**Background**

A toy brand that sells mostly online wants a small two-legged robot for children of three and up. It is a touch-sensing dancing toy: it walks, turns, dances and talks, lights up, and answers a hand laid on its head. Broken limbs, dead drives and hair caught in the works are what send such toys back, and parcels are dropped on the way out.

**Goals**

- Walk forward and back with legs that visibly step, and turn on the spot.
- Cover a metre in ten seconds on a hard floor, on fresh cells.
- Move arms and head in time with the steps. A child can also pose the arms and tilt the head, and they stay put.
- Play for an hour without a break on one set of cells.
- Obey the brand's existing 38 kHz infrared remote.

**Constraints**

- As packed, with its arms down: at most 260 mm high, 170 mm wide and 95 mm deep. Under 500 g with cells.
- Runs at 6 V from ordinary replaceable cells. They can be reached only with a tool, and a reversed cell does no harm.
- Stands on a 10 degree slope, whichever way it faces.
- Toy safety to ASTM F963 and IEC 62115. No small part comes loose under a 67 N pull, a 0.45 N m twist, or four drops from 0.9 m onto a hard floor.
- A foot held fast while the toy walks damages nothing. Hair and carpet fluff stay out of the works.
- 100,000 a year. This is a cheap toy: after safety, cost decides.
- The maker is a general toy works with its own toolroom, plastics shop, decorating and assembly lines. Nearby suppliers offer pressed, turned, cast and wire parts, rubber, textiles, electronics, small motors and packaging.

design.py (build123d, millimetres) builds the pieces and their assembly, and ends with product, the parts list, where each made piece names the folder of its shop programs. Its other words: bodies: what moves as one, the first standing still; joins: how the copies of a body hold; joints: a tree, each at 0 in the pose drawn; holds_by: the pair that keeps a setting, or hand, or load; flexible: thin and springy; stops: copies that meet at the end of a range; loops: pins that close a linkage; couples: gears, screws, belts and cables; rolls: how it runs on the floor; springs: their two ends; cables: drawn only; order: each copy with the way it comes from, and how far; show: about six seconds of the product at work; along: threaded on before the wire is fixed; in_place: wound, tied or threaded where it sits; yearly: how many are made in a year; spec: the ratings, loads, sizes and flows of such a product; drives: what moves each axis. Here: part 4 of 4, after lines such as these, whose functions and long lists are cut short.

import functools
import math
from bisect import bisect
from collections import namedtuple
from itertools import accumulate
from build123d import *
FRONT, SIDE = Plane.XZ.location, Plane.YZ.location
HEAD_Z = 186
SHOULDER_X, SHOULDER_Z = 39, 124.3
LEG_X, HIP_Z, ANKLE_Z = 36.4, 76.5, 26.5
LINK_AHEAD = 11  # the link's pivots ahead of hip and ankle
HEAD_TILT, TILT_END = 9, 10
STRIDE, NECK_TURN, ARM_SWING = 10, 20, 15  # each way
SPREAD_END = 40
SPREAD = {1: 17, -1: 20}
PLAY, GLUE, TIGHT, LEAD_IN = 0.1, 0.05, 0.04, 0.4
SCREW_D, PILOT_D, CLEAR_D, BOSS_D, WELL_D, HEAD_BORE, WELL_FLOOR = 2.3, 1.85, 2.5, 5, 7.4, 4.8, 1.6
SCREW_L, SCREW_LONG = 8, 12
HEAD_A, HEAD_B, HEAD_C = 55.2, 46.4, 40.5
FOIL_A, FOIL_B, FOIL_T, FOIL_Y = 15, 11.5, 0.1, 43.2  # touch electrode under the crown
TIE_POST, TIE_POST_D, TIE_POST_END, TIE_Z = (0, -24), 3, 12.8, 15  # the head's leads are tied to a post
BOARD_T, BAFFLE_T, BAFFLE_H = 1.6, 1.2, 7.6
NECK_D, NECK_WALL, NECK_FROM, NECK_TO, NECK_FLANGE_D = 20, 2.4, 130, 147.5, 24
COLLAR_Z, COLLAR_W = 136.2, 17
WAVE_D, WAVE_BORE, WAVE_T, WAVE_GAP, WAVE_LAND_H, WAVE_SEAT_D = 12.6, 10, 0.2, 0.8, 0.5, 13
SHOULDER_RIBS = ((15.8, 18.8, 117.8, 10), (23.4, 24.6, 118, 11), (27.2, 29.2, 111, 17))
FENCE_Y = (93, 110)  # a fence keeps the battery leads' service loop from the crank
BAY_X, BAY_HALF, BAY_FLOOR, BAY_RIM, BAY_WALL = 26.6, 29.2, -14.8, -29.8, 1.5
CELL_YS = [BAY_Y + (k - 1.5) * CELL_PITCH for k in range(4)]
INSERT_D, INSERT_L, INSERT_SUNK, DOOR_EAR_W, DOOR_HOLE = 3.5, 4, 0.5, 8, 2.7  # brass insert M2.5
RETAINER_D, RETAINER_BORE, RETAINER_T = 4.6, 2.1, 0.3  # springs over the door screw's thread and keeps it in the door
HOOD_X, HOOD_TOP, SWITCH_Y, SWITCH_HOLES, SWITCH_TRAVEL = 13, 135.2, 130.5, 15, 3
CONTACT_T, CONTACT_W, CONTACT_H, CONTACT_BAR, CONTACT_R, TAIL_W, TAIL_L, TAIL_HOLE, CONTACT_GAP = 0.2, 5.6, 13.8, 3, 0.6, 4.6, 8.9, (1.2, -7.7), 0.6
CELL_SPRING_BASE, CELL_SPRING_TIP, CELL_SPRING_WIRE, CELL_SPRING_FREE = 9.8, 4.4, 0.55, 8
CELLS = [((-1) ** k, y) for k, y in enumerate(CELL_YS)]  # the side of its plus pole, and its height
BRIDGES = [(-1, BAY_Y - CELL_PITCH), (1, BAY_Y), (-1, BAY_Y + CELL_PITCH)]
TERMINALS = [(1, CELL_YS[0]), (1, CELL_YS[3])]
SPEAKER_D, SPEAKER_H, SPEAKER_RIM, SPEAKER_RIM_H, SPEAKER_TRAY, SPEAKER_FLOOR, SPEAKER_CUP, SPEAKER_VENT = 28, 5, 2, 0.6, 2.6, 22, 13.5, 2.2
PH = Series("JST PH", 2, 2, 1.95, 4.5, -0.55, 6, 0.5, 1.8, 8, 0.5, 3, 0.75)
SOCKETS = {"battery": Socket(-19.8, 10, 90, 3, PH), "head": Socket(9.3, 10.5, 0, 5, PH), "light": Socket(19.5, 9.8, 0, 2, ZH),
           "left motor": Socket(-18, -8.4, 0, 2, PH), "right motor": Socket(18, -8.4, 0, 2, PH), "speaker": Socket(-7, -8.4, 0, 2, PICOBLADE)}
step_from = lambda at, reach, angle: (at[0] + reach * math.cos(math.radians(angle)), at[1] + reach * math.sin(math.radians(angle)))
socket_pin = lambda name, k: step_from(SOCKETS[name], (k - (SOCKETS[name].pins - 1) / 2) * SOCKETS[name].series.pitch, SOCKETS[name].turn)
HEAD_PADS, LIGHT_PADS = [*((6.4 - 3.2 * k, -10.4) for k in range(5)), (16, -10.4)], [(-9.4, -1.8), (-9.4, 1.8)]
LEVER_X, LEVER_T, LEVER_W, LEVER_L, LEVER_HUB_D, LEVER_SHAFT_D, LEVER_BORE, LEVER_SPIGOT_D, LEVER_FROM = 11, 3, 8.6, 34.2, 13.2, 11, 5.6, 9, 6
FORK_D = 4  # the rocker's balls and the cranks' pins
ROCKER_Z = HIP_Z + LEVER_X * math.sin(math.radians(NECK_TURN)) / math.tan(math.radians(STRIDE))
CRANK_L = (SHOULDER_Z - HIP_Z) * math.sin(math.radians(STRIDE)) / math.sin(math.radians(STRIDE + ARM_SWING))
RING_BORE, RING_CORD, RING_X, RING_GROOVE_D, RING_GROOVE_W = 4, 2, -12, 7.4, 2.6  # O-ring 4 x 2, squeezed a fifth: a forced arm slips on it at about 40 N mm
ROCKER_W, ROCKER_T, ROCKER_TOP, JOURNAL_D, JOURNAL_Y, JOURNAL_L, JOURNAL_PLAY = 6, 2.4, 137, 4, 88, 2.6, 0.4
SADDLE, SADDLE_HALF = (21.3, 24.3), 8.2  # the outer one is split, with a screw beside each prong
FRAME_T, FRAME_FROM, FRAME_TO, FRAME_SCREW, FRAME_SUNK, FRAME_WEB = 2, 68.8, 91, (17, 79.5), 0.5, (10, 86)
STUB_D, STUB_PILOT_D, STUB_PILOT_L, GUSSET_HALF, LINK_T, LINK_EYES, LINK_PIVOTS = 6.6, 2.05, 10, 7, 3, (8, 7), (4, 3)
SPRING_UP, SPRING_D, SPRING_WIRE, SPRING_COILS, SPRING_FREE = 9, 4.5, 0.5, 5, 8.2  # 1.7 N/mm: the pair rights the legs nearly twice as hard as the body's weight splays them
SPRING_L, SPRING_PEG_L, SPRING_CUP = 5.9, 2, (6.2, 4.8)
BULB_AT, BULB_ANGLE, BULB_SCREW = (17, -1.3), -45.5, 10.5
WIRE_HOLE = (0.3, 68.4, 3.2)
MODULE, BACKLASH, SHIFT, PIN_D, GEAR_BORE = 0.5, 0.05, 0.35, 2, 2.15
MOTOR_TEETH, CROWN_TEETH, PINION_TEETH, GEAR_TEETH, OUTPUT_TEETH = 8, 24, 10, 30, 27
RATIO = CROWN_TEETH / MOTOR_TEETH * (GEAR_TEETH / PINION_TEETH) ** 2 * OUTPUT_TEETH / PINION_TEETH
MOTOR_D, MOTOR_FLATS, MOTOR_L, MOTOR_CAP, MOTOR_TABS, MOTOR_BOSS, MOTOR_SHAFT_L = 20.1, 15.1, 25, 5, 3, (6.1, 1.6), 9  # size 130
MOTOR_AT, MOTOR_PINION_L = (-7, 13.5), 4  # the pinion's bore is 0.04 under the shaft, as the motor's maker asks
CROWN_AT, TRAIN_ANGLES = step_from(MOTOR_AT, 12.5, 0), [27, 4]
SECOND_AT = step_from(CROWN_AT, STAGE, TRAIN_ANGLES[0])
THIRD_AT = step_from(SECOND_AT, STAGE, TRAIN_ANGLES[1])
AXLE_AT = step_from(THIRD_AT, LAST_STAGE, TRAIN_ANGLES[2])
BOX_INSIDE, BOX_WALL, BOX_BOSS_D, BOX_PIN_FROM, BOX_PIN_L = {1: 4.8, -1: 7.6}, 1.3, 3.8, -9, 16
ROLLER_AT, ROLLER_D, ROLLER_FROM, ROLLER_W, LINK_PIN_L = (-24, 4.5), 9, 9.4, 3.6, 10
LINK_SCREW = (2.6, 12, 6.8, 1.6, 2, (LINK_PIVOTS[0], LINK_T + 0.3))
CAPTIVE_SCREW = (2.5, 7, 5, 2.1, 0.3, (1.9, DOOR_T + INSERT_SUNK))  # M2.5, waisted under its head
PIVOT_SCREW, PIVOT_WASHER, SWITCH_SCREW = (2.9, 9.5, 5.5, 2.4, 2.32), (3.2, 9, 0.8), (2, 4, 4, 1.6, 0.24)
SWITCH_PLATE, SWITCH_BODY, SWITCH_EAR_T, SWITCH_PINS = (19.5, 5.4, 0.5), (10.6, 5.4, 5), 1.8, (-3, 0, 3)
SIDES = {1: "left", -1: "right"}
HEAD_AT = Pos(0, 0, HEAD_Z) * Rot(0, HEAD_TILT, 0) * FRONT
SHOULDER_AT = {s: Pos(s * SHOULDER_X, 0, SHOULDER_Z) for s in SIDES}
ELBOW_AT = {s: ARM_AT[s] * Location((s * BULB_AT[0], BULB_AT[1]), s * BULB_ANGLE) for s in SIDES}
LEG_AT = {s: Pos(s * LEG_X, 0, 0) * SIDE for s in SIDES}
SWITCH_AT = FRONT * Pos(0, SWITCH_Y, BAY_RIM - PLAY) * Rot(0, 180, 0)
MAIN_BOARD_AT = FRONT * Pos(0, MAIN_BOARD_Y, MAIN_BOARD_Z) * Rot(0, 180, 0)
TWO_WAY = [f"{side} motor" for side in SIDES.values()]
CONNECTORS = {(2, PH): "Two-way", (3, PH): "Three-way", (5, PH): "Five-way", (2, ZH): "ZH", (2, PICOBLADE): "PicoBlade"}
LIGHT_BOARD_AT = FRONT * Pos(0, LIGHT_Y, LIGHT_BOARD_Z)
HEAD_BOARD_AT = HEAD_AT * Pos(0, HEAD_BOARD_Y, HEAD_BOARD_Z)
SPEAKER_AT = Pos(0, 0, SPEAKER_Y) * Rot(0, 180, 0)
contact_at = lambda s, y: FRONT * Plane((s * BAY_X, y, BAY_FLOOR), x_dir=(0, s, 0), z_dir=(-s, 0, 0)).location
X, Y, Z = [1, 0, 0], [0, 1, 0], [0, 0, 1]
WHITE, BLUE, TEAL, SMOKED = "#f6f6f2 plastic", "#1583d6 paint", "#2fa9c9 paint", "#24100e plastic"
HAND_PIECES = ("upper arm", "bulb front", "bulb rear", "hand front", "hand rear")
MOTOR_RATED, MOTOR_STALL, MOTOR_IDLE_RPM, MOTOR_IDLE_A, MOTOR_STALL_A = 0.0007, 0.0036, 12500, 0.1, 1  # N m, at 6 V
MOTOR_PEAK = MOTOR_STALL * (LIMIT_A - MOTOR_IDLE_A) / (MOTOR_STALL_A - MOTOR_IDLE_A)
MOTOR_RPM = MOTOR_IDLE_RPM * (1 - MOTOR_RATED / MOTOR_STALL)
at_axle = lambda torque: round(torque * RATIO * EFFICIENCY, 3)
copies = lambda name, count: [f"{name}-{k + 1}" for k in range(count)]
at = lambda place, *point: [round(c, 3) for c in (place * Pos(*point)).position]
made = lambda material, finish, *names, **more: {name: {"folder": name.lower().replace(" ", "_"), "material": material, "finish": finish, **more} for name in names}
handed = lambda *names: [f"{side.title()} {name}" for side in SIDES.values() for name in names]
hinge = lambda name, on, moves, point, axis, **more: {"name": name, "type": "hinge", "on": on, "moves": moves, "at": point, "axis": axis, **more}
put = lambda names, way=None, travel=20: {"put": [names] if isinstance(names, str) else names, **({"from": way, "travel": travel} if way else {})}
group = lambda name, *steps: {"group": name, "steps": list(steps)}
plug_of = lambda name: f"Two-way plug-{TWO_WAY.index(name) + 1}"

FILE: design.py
def limbs(s):
    """Bodies, joints, gearing and assembly of one side's arm, leg and foot."""
    side, k = SIDES[s], (1 - s) // 2
    many = lambda name, count: copies(name, 2 * count)[k * count:(k + 1) * count]
    one = lambda name: many(name, 1)[0] if name[0].isupper() else f"{side.title()} {name}-1"
    own = lambda name: f"{side} {name}"
    out, inward, foot = [s, 0, 0], [-s, 0, 0], LEG_AT[s]
    (second, third), wheels, tyres, rollers, roller_pins = (many(name, 2) for name in ("Compound gear", "Wheel", "Tyre", "Roller", "Roller pin"))
    halves = (("outer", k, inward), ("inner", 1 - k, out))  # of the shoe: its roller, and its open side
    gears = (("axle", one("Output gear"), AXLE_AT), ("third gear", third, THIRD_AT), ("second gear", second, SECOND_AT), ("crown gear", one("Crown gear"), CROWN_AT), ("rotor", one("Motor pinion"), MOTOR_AT))
    ratios = (-OUTPUT_TEETH / PINION_TEETH, -GEAR_TEETH / PINION_TEETH, -GEAR_TEETH / PINION_TEETH, CROWN_TEETH / MOTOR_TEETH)
    shoulder, slant = at(SHOULDER_AT[s]), (ROCKER_Z - HIP_Z) / LEVER_X
    return {
        "bodies": {own("crank"): [one("Shoulder crank")],
                   own("shoulder"): [*map(one, ("Shoulder cap front", "Shoulder cap rear", "Shoulder screw", "Shoulder wave washer", "Clutch ring"))],
                   own("arm"): [*map(one, (*HAND_PIECES, "Bulb screw"))],
                   own("leg"): [*map(one, ("leg outer", "leg inner", "Hip lever", "Hip screw")), *many("Leg screw", 3)],
                   own("link"): [one("Leg link")],
                   own("foot"): [*map(one, ("shoe outer", "shoe inner", "Link pin", "Gearbox base", "Gearbox cover", "Motor")), *many("Shoe screw", 3), *many("Gearbox screw", 2), *many("Gear pin", 3), *roller_pins],
                   **{own(name): [gear] for name, gear, _ in gears[1:4]},
                   own("rotor"): [one("Motor shaft"), one("Motor pinion")],
                   own("axle"): [one("Axle"), one("Output gear"), *wheels, *tyres],
                   **{own(f"{half} roller"): [rollers[n]] for half, n, _ in halves}},
        # Gear and link pins are shut in blind holes at both ends: their light press only holds them for assembly. Hubs and roller pins hold by knurls.
        "joins": [[one("Ear dome"), one("Ear rim"), "glue"], [one("hand front"), one("hand rear"), "glue"], [one("Motor pinion"), one("Motor shaft"), "press"], [one("Link pin"), one("shoe outer"), "press"],
                  *([pin, one("Gearbox base"), "press"] for pin in many("Gear pin", 3)), *([hub, one("Axle"), "press"] for hub in (one("Output gear"), *wheels)),
                  *([tyre, wheel, "press"] for tyre, wheel in zip(tyres, wheels)), *([roller_pins[n], one(f"shoe {half}"), "press"] for half, n, _ in halves)],
        "joints": [hinge(own("hip"), "torso", own("leg"), at(foot, 0, HIP_Z), X, range=[-STRIDE, STRIDE]),
                   hinge(own("ankle"), own("leg"), own("foot"), at(foot, 0, ANKLE_Z), X, range=[-STRIDE, STRIDE]),
                   hinge(own("link"), "torso", own("link"), at(foot, -LINK_AHEAD, HIP_Z), X, range=[-STRIDE, STRIDE]),
                   hinge(own("shoulder"), "torso", own("crank"), shoulder, X, range=[-ARM_SWING, ARM_SWING]),  # the torso bears the cap, and the cap the crank
                   hinge(own("clutch"), own("crank"), own("shoulder"), shoulder, X, holds_by=[one("Clutch ring"), one("Shoulder crank")]),
                   hinge(own("spread"), own("shoulder"), own("arm"), shoulder, [0, -s, 0], range=[-SPREAD[s], SPREAD_END - SPREAD[s]], holds_by=[one("Shoulder wave washer"), one("upper arm")]),
                   *(hinge(own(name), own("foot"), own(name), at(foot, *centre), Y if name == "rotor" else X) for name, _, centre in gears),
                   *(hinge(own(f"{half} roller"), own("foot"), own(f"{half} roller"), at(foot, *ROLLER_AT, (1 - 2 * n) * (ROLLER_FROM + ROLLER_W / 2)), X) for half, n, _ in halves)],
        "stops": [{"joint": own("hip"), "at": STRIDE, "between": [one("Hip lever"), "Hip frame-1"]}, {"joint": own("hip"), "at": -STRIDE, "between": [one("Hip lever"), "Hip cap-1"]},
                  *({"joint": own("spread"), "at": end - SPREAD[s], "between": [one("upper arm"), one("Shoulder cap front")]} for end in (0, SPREAD_END))],
        "loops": [{"between": [own("link"), own("foot")], "at": at(foot, -LINK_AHEAD, ANKLE_Z), "axis": X},
                  {"between": [own("leg"), "neck"], "type": "slot", "at": [s * LEVER_X, 0, ROCKER_Z], "axis": X, "along": [-s * slant, 0, 1]},
                  {"between": [own("leg"), own("crank")], "type": "slot", "at": [s * LEVER_X, 0, SHOULDER_Z - CRANK_L], "axis": X, "along": Z}],
        "couples": [{"follows": own(fast[0]), "drive": own(slow[0]), "ratio": ratio, "between": [fast[1], slow[1]]} for slow, fast, ratio in zip(gears, gears[1:], ratios)],
        "drives": [{"joint": own("axle"), "by": [one("Motor"), one("Motor shaft")], "rated": at_axle(MOTOR_RATED), "peak": at_axle(MOTOR_PEAK), "speed": round(6 * MOTOR_RPM / RATIO)}],
        "springs": [{"copy": one("Centring spring"), "from": [own("leg"), at(FRONT, s * LEVER_X, HIP_Z + SPRING_UP, -LEVER_W / 2)],
                     "to": ["torso", at(FRONT, s * LEVER_X, HIP_Z + SPRING_UP, -LEVER_W / 2 - SPRING_L)]}],
        "wheels": [[own("axle"), *tyres], *([own(f"{half} roller"), rollers[n]] for half, n, _ in halves)],
        "order": [group(own("motor"), put([one("Motor"), one("Motor shaft")]), put(one("Motor pinion"), Y)),
                  group(own("axle"), put(one("Axle")), put(one("Output gear"), X, 25)),
                  group(own("drive"), put(one("Gearbox base")), put(many("Gear pin", 3), X), *(put(name, X, 35) for name in ("@" + own("axle"), third, second, "@" + own("motor"), one("Crown gear"), one("Gearbox cover"))),
                        put(many("Gearbox screw", 2), X), *(put(name, [way, 0, 0]) for pair in (wheels, tyres) for name, way in zip(pair, SIDES))),
                  *(group(own(f"{half} roller"), put(roller_pins[n]), put(rollers[n], [-c for c in way])) for half, n, way in halves),
                  *(group(own(f"{half} shoe"), put(one(f"shoe {half}")), put("@" + own(f"{half} roller"), way, 30)) for half, _, way in halves),
                  group(own("foot"), put("@" + own("outer shoe")), *(put(name, inward, 40) for name in ("@" + own("drive"), one("Link pin"), one("Leg link"), "@" + own("inner shoe"), many("Shoe screw", 3)))),
                  group(own("leg"), put(one("leg outer")), *(put(name, inward, 50) for name in ("@" + own("foot"), one("leg inner"), many("Leg screw", 3), one("Hip lever"), one("Hip screw")))),
                  group(own("hand"), put(one("hand front")), put(one("hand rear"), Y)),
                  group(own("arm"), put(one("bulb front")), *(put(name, Y, 30) for name in (one("upper arm"), "@" + own("hand"), one("bulb rear"), one("Bulb screw")))),
                  group(own("crank"), put(one("Shoulder crank")), put(one("Clutch ring"), out)),
                  group(own("shoulder"), put(one("Shoulder cap front")), *(put(name, Y, 30) for name in ("@" + own("crank"), "@" + own("arm"), one("Shoulder wave washer"), one("Shoulder cap rear"), one("Shoulder screw")))),
                  group(own("ear"), put(one("Ear rim")), put(one("Ear dome"), at(Rot(0, HEAD_TILT, 0), s)))],
        # The leg is laid in its saddle and slid in, its spigot into the eye and its slot over the rocker's ball. The arm is hooked into that slot and swung down into its bearings.
        "fit leg": [{"put": ["@" + own("leg")], "path": [[s * (FORK_D - 3 * PLAY), 0, 0], [0, 80, 0]]}, put(one("Link screw"), out, 25), put(plug_of(own("motor")), Y, 40)],
        "fit arm": [{"put": ["@" + own("shoulder")], "turn": {"at": [s * LEVER_X, 0, SHOULDER_Z - CRANK_L], "axis": X, "angle": -28}, "path": [[s * FORK_D, 0, 0], [0, 70, 0]]}]}


LEFT, RIGHT = map(limbs, SIDES)
both = lambda key: LEFT[key] + RIGHT[key]
HEAD_UP = at(Rot(0, HEAD_TILT, 0), 0, 0, 1)
CONTACTS = copies("Bridge contact", len(BRIDGES)) + copies("End contact", len(TERMINALS))
# Each cell's minus pole lies on a bridge to the next cell; the last one's on an end contact
SPRUNG = list(zip(copies("Cell spring", len(CELLS)), [*CONTACTS[:len(BRIDGES)], CONTACTS[-1]]))
connectors = lambda part: [*copies(f"Two-way {part}", len(TWO_WAY)), *(f"{word} {part}-1" for word in ("Three-way", "Five-way", "ZH", "PicoBlade"))]
MOTOR, SPEAKER, SWITCH = "small brushed DC motor 130, 6 V, 12500 rpm", "small loudspeaker 28 x 5, 8 ohm, 0.5 W", "panel slide switch SPDT, 0.5 A 50 V DC"
WIRE_D, WIRE_BEND, LOOP_Z = 0.8, 2.7, (96, 115.5)  # 28 AWG
WORLD = Location()


def wire(colour, *runs):
    """A lead through corners, which it rounds. A run is a body, a place and corners there."""
    corners = [(on, Vector(at(place, *point))) for on, place, points in runs for point in points]
    legs = [b - a for (_, a), (_, b) in zip(corners, corners[1:])]
    through = [(*corners[0], legs[0])]
    for (on, corner), before, after in zip(corners[1:], legs, legs[1:]):
        back = max(WIRE_BEND * math.tan(math.radians(before.get_angle(after) / 2)), 1)
        through += [(on, corner - before.normalized() * back, before), (on, corner + after.normalized() * back, after)]
    through.append((*corners[-1], legs[-1]))
    return {"d": WIRE_D, "finish": f"{colour} plastic", "through": [[on, [round(c, 2) for c in point], [round(c, 3) for c in way.normalized()]] for on, point, way in through]}


def from_socket(name, k, rise):
    """A lead's first run, straight out of its plug."""
    return "torso", MAIN_BOARD_AT, [(*socket_pin(name, k), BOARD_T + z) for z in (SOCKETS[name].series.top - 1, PH.top + rise)]


def battery_lead(k, colour, folds, leaves_at, *end):
    """Out of its plug, and folded up and down behind the fence: a service loop that lets the back lie beside the front."""
    x, rise = SHOULDER_RIBS[0][1] + 1.8 + 1.4 * k, 3.8 + k
    y = at(MAIN_BOARD_AT, 0, 0, BOARD_T + PH.top + rise)[1]
    turns = [(x, y + n * (2 * WIRE_BEND + 0.2), LOOP_Z[(n + step) % 2]) for n in range(folds) for step in (1, 0)][1:-1]
    return wire(colour, from_socket("battery", k, rise), ("torso", WORLD, [*turns, (x, turns[-1][1], leaves_at), *end]))


def motor_wire(s, k):
    """Down between hip shaft and stub, through the thigh's side, beside the link, through the instep and along the can."""
    (_, ahead, z), way = at(MAIN_BOARD_AT, *socket_pin(f"{SIDES[s]} motor", k), BOARD_T + PH.top + 3.9), s * (1 - 2 * k)
    x, y, hole_z, tab = s * (SADDLE[1] + 1.3 + way / 2), WIRE_HOLE[0] - way / 2, WIRE_HOLE[1], MOTOR_AT[0] - MOTOR_L - MOTOR_TABS + 0.6
    return wire(("red", "black")[k], from_socket(f"{SIDES[s]} motor", k, 3.9), ("torso", WORLD, [(x, ahead, z + way), (x, ahead, hole_z), (x, y, hole_z)]),
                (f"{SIDES[s]} leg", LEG_AT[s], [(y, hole_z, -s * 3), (y + 4.6, 56, -s * 2.8), (5.4, 46, way / 2)]),
                (f"{SIDES[s]} foot", LEG_AT[s], [(5.7, 26.4, way / 2), (1, 25.4, way * 10.6), (-8, 21, way * 11), (-28, 20.4, way * 10), (tab, 20.4, way * MOTOR_D / 3), (tab, MOTOR_AT[1] + 0.8, way * MOTOR_D / 3)]))


def head_wire(k, colour):
    """Up the neck, along the post to which it is tied, and to its pad."""
    x, (pad_x, pad_y) = 1.1 * (2 - k), HEAD_PADS[k]
    tied = step_from(TIE_POST, (TIE_POST_D + WIRE_D + PLAY) / 2, 90 + 24.5 * (k - 2))
    return wire(colour, from_socket("head", k, 3), ("neck", WORLD, [(x, -6.6, NECK_FROM - 4), (x, -6.6, NECK_TO + 3)]),
                ("head", HEAD_AT, [(*tied, TIE_Z - 4), (*tied, TIE_Z + 3.3)]), ("head", HEAD_BOARD_AT, [(pad_x, pad_y, -2.4), (pad_x, pad_y, 0)]))


TAIL_Y, SWITCH_PIN_Y, SPEAKER_PAD = at(contact_at(1, 0), 0, TAIL_HOLE[1])[1], at(SWITCH_AT, 0, 0, -SWITCH_BODY[2] - 2.5)[1], at(SPEAKER_AT, -SPEAKER_CUP / 10, -(SPEAKER_FLOOR + SPEAKER_CUP) / 4, -SPEAKER_TRAY - 1.5)
CABLES = [
    wire("black", ("torso", WORLD, [(BAY_X - CONTACT_T, TAIL_Y, CELL_YS[3]), (24.4, 12.4, FENCE_Y[1] + 2.4), (13, 12.2, FENCE_Y[1] + 3), (3, 11.4, 116), (3, 10.2, 128.8), (0, 16, SWITCH_Y), (0, SWITCH_PIN_Y, SWITCH_Y)])),
    battery_lead(0, "yellow", 4, FENCE_Y[1] + 1.6, (-3, 10.2, FENCE_Y[1] + 1.6), (-3, 10.2, 128.8), (-3, 17, SWITCH_Y), (-3, SWITCH_PIN_Y, SWITCH_Y)),
    battery_lead(1, "black", 4, CELL_YS[3] - 0.6, (BAY_X - 0.5, TAIL_Y, CELL_YS[3])),
    battery_lead(2, "red", 3, FRAME_TO + 6, (25.2, 9.4, FRAME_TO), (25.4, 9.4, CELL_YS[0] + 6), (BAY_X - 0.7, TAIL_Y, CELL_YS[0])),
    *(motor_wire(s, k) for s in SIDES for k in range(2)),
    *(head_wire(k, colour) for k, colour in enumerate(("red", "yellow", "green", "blue", "black"))),
    wire("white", ("head", HEAD_BOARD_AT, [(*HEAD_PADS[5], z) for z in (0, -7)]), ("head", HEAD_AT, [(8, 30, 10), (5, FOIL_Y - FOIL_T, 4)])),
    *(wire(colour, from_socket("light", k, 5.4 - 2.2 * k), ("torso", WORLD, [(-26.3, -5 - 2.2 * k, z), (-24.4, -22.2, z), (-15, -22.6, z - 1.5)]), ("torso", LIGHT_BOARD_AT, [(*LIGHT_PADS[k], h) for h in (-3, 0)]))
      for k, (colour, z) in enumerate((("red", 108.2), ("black", 111.4)))),
    *(wire(colour, from_socket("speaker", k, 4.6 + k), ("torso", WORLD, [(6.4, k - 5.8, JOURNAL_Y - 0.8), (4.6, k - 5.8, HIP_Z + 8), (4.6, k - 5.8, SPEAKER_PAD[2] + 4), (way * SPEAKER_PAD[0], *SPEAKER_PAD[1:])]))
      for k, (colour, way) in enumerate((("blue", 1), ("white", -1))))]

product = {
    "name": "Touch-sensing dancing toy robot",
    "yearly": 100000,
    "pieces": {
        **made("ABS", WHITE, "Torso front", "Torso rear", "Battery door", "Hip frame", "Hip cap", "Head front", "Head rear", "Shoulder cap front", "Shoulder cap rear",
               *handed("upper arm", "hand front", "hand rear", "leg outer", "leg inner")),
        **made("PA6", "white plastic", "Gearbox base", "Gearbox cover"),
        **made("ABS", TEAL, "Belly plate", *handed("bulb front", "bulb rear", "shoe outer", "shoe inner")),
        **made("ABS", BLUE, "Crown", "Ear dome"),  # the paint over the touch foil has no metal flake
        **made("ABS", "black plastic", "Ear rim", "Light baffle"),
        **made("PC", SMOKED, "Visor", "Chest window"),
        **made("acetal (POM)", "white plastic", "Neck post", "Rocker", "Hip lever", "Shoulder crank", "Leg link", "Motor pinion", "Crown gear", "Compound gear", "Output gear", "Wheel", "Roller"),
        **made("TPE", "black rubber", "Tyre"),
        **made("cold-heading steel C10C", "zinc steel", "Axle", "Roller pin"),
        **made("stainless steel 304", "stainless steel", "Centring spring"),
        **made("stainless spring steel 301", "nickel", "Bridge contact", "End contact", flexible=True),
        **made("copper", "copper", "Touch foil"),
        **made("FR4", "green plastic", "Main board", "Head board", "Light board"),

        **{name: {"bought": f"TAPPING {SCREW_D}x{SCREW_L}"} for name in ("Torso screw", "Main board screw", "Frame screw", "Hip cap screw", "Head screw", "Head board screw", "Shoulder screw", "Bulb screw", "Hip screw", "Leg screw", "Shoe screw")},
        "Door screw": {"bought": "captive pan head screw M{} x {}".format(*CAPTIVE_SCREW), "material": "steel", "finish": "zinc steel",
                       "threads": [{"male": True, "d": CAPTIVE_SCREW[0], "pitch": 0.45, "from": [0, 0, -CAPTIVE_SCREW[5][1]], "to": [0, 0, -CAPTIVE_SCREW[1]]}]},
        "Door insert": {"bought": f"INSERT M{CAPTIVE_SCREW[0]}x{INSERT_L}"},
        "Screw retainer": {"bought": f"nylon retaining washer {RETAINER_D} x {RETAINER_BORE} x {RETAINER_T}", "material": "PA6", "finish": "white plastic", "flexible": True},
        "Clutch ring": {"bought": f"ORING {RING_BORE}x{RING_CORD}"},
        "Cable tie": {"bought": "cable tie 2.5 x 100, nylon, 80 N", "material": "pa66", "finish": "natural white nylon", "grams": 0.1, "flexible": True},
        "Gearbox screw": {"bought": f"TAPPING {SCREW_D}x{SCREW_LONG}"},
        "Pivot screw": {"bought": "TAPPING {}x{}".format(*PIVOT_SCREW)},
        "Pivot washer": {"bought": "large or penny washer ISO7093 M3, 9 x 0.8, zinc steel", "material": "mild steel", "finish": "zinc steel", "grams": 0.35},
        **{name: {"bought": f"wave spring washer for bearing 624, {WAVE_D} x {WAVE_BORE} x {WAVE_T}, 15 N", "material": "spring steel", "finish": "bright steel", "grams": 0.072, "flexible": True}
           for name in ("Pivot wave washer", "Shoulder wave washer")},
        **{f"{word} {part}": {"bought": f"{series.name} {kind}, {pins} way, {series.amps} A", "material": "PA6", "finish": "#efe9d8 plastic"}
           for (pins, series), word in CONNECTORS.items() for part, kind in (("socket", "board header"), ("plug", "crimp plug"))},
        "Switch screw": {"bought": "ISO7045 M{}x{}".format(*SWITCH_SCREW)},  # set with thread lock
        "Link screw": {"bought": "shoulder tapping screw {} x {}".format(*LINK_SCREW), "material": "steel", "finish": "zinc steel",
                       "threads": [{"male": True, "d": LINK_SCREW[0], "pitch": -1.1, "from": [0, 0, -LINK_SCREW[5][1]], "to": [0, 0, -LINK_SCREW[1]]}]},
        "Gear pin": {"bought": f"ISO2338 {PIN_D}x{BOX_PIN_L}"},
        "Link pin": {"bought": f"ISO2338 {LINK_PIVOTS[1]}x{LINK_PIN_L}"},
        "Cell spring": {"bought": f"conical battery spring for AA, nickel-plated, wire {CELL_SPRING_WIRE}, {CELL_SPRING_BASE} x {CELL_SPRING_FREE} free, 0.8 N/mm", "material": "spring steel", "finish": "nickel", "grams": 0.15, "flexible": True},
        "Cell": {"bought": "CELL AA", "material": "steel", "finish": "black paint", "grams": 23},
        "Motor": {"bought": MOTOR, "material": "steel", "finish": "zinc steel", "grams": 16.6},
        "Motor shaft": {"bought": MOTOR, "material": "steel", "finish": "steel", "grams": 0.27},
        "Speaker basket": {"bought": SPEAKER, "material": "zinc steel", "finish": "zinc steel", "grams": 5.2},
        "Speaker cone": {"bought": SPEAKER, "material": "polyester film", "finish": "black", "grams": 0.16, "flexible": True},
        "Speaker gasket": {"bought": SPEAKER, "material": "grey board", "finish": "grey", "grams": 0.08},
        "Speaker terminals": {"bought": SPEAKER, "material": "epoxy board with solder pads", "finish": "green", "grams": 0.03},
        "Switch": {"bought": SWITCH, "material": "steel", "finish": "zinc steel", "grams": 1.1,
                   "threads": [{"male": False, "d": SWITCH_SCREW[0], "pitch": 0.4, "from": [s * SWITCH_HOLES / 2, 0, 0], "to": [s * SWITCH_HOLES / 2, 0, -SWITCH_EAR_T]} for s in SIDES]},
        "Switch lever": {"bought": SWITCH, "material": "acetal (POM)", "finish": "black plastic", "grams": 0.1}},
    "bodies": {"torso": ["Torso front-1"],
               "neck": ["Neck post-1", "Rocker-1", "Pivot wave washer-1", "Pivot washer-1", "Pivot screw-1"],
               "head": ["Head front-1", "Head rear-1", "Visor-1", "Crown-1", "Touch foil-1", "Light baffle-1", "Head board-1", "Cable tie-1",
                        *copies("Head screw", 4), *copies("Head board screw", 2), *copies("Ear rim", 2), *copies("Ear dome", 2)],
               "switch lever": ["Switch lever-1"], **LEFT["bodies"], **RIGHT["bodies"]},
    "joins": [["Visor-1", "Head front-1", "glue"], ["Crown-1", "Head front-1", "glue"], ["Touch foil-1", "Crown-1", "glue"], ["Chest window-1", "Torso front-1", "glue"], ["Belly plate-1", "Torso front-1", "glue"],
              ["Light board-1", "Torso front-1", "glue"], ["Speaker gasket-1", "Torso front-1", "glue"], ["Cable tie-1", "Head front-1", "tie"],
              ["Door insert-1", "Torso rear-1", "press"],  # its knurls are melted in
              ["Rocker-1", "Neck post-1", "press"], *([name, "Torso rear-1", "snap"] for name in CONTACTS), *([*pair, "solder"] for pair in SPRUNG),
              *([name, "Main board-1", "solder"] for name in connectors("socket")), *both("joins"),
              *([*pair, "press"] for pair in zip(connectors("plug"), connectors("socket")))],  # sprung contacts grip the pins
    "joints": [*both("joints"), hinge("neck", "torso", "neck", [0, 0, COLLAR_Z], Z, range=[-NECK_TURN, NECK_TURN]),
               hinge("head tilt", "neck", "head", [0, 0, HEAD_Z], Y, range=[-TILT_END - HEAD_TILT, TILT_END - HEAD_TILT], holds_by=["Pivot wave washer-1", "Head rear-1"]),
               {"name": "switch", "type": "slide", "on": "torso", "moves": "switch lever", "at": at(SWITCH_AT), "axis": [-1, 0, 0], "range": [0, SWITCH_TRAVEL], "holds_by": ["Switch-1", "Switch lever-1"]}],
    "stops": [*both("stops"), *({"joint": "head tilt", "at": s * TILT_END - HEAD_TILT, "between": ["Head front-1", "Neck post-1"]} for s in SIDES),
              *({"joint": "neck", "at": s * NECK_TURN, "between": ["Neck post-1", "Torso front-1"]} for s in SIDES),
              *({"joint": "switch", "at": end, "between": ["Switch lever-1", "Switch-1"]} for end in (0, SWITCH_TRAVEL))],
    "loops": both("loops"),
    "couples": both("couples"),
    "drives": both("drives"),
    "springs": both("springs"),
    "rolls": {"along": [0, -1, 0], "wheels": both("wheels")},
    # 6 V, 0.5 A running and 1.3 A at most: four AA cells, by J1 to the polarity guard, the resettable fuse and the power transistor. The slide switch works its gate
    #   by J1's third lead, and so stops everything. It feeds the DRV8847's two bridges (each motor 0.15 A running and held to 0.45 A, by J4 and J5 and a pair
    #   down each leg), the speaker's transistor (0.3 A, J6), the chest light (30 mA, J3) and, by J2 and five leads through the neck, the head (30 mA).
    # 3.3 V, 0.25 A: the regulator on the main board feeds controller and voice memory. A second one on the head board feeds the infrared receiver and the touch
    #   chip with its lead to the foil. The eyes (2 x 13 mA from 6 V) return by J2's fourth lead to a transistor, whose base takes 1 mA from the controller.
    # The controller's timer ramps the motors over 0.15 s, under the 0.13 g at which the body's weight would leave the links' eyes. There are no brakes or encoders.
    # In the walk the slower shoe rolls on at 0.07 m/s. The controller reads each motor's current at the driver's sense resistor, and cuts off one that stays at its limit.
    # The leads of head and motors are threaded before their contacts go into the plugs, and are 10 mm longer at each joint than drawn
    "cables": CABLES,
    "order": [*both("order"),
              group("crown", put("Crown-1"), put("Touch foil-1", [-c for c in HEAD_UP])),
              group("nape", put("Neck post-1"), *(put(name, Y, 50) for name in ("Pivot wave washer-1", "Head rear-1", "Pivot washer-1", "Pivot screw-1"))),
              group("head", put("Head front-1"), put("Visor-1", [0, -1, 0]),
                    *(put(name, Y, 50) for name in ("Light baffle-1", "Head board-1", copies("Head board screw", 2))), {"put": ["Cable tie-1"], "in_place": "tied"},
                    *(put(name, Y, 50) for name in ("@left ear", "@right ear", "@nape", copies("Head screw", 4))), put("@crown", HEAD_UP), put("Rocker-1", [0, 0, -1])),
              *(group(f"contact {k + 1}", put(plate), put(coil, [s, 0, 0])) for k, ((coil, plate), (s, _)) in enumerate(zip(SPRUNG, CELLS))),
              group("back", put("Torso rear-1"), put("Door insert-1", Y), *(put(name, Y, 30) for name in (CONTACTS[-2], *(f"@contact {k + 1}" for k in range(len(SPRUNG))))),
                    put(["Switch-1", "Switch lever-1"], [0, -1, 0], 40), put(copies("Switch screw", 2), Y)),
              group("main board", put("Main board-1"), put(connectors("socket"), Y)),
              # From here the torso's front lies face down in a nest, whose rests carry head, shoes and hands until the back is screwed on
              put("Torso front-1"), put("Chest window-1", [0, -1, 0]), put("Belly plate-1", [0, -1, 0]),
              *(put(name, Y, 40) for name in ("Light board-1", "@main board", copies("Main board screw", 2), "ZH plug-1", "Hip frame-1", copies("Frame screw", 2),
                                              [f"Speaker {part}-1" for part in ("basket", "cone", "gasket", "terminals")], "PicoBlade plug-1")),
              put("@head", Y, 80), put("Five-way plug-1", Y, 40), *both("fit leg"),
              *(put(name, Y, 40) for name in (copies("Centring spring", 2), "Hip cap-1", copies("Hip cap screw", 4))), *both("fit arm"),
              put("Three-way plug-1", Y, 40), put("@back", Y, 50), put(copies("Torso screw", 5), Y, 40),
              *(put(cell, Y) for cell in copies("Cell", 4)), put("Screw retainer-1", Y), {"put": ["Battery door-1"], "path": [[0, 0, -2.4], [0, 20, 0]]}, put("Door screw-1", Y)],
    "show": [{"light": True, "move": {"switch": SWITCH_TRAVEL}, "seconds": 0.4},
             {"move": {"left hip": -9, "roll": 25}, "seconds": 0.6}, {"move": {"left hip": 9, "roll": 70}, "seconds": 0.8}, {"move": {"left hip": -9, "roll": 115}, "seconds": 0.8},
             {"move": {"left hip": 9, "roll": 70, "head tilt": -18, "left spread": 22, "right spread": 19}, "seconds": 1.2},
             {"move": {"left hip": -9, "roll": 25, "head tilt": -9, "left spread": -12, "right spread": -15}, "seconds": 1.2},
             {"move": {"left hip": 0, "roll": 0, "head tilt": 0, "left spread": 0, "right spread": 0}, "seconds": 1}],
    "spec": {"size": [None, None, 232], "grams": 480, "volts": 6,
             # the pull and the twist of the toy safety tests
             "loads": [{"on": "Head front-1", "newtons": 67, "way": Y, "at": [0, -HEAD_C, HEAD_Z]}, {"on": "Battery door-1", "newtons": 67, "way": Y},
                       *({"on": "Left shoe outer-1", "newtons": 67, "way": way, "at": at(LEG_AT[1], 0, 15, 20)} for way in (X, [0, 0, -1])),
                       {"on": "Left bulb front-1", "newtons": 67, "way": [0, -1, 0], "at": at(ELBOW_AT[1], BULB_SCREW, 0, 12)},
                       *({"joint": name, "newton_metres": 0.45} for name in ("neck", "left hip", "left spread"))]},
}
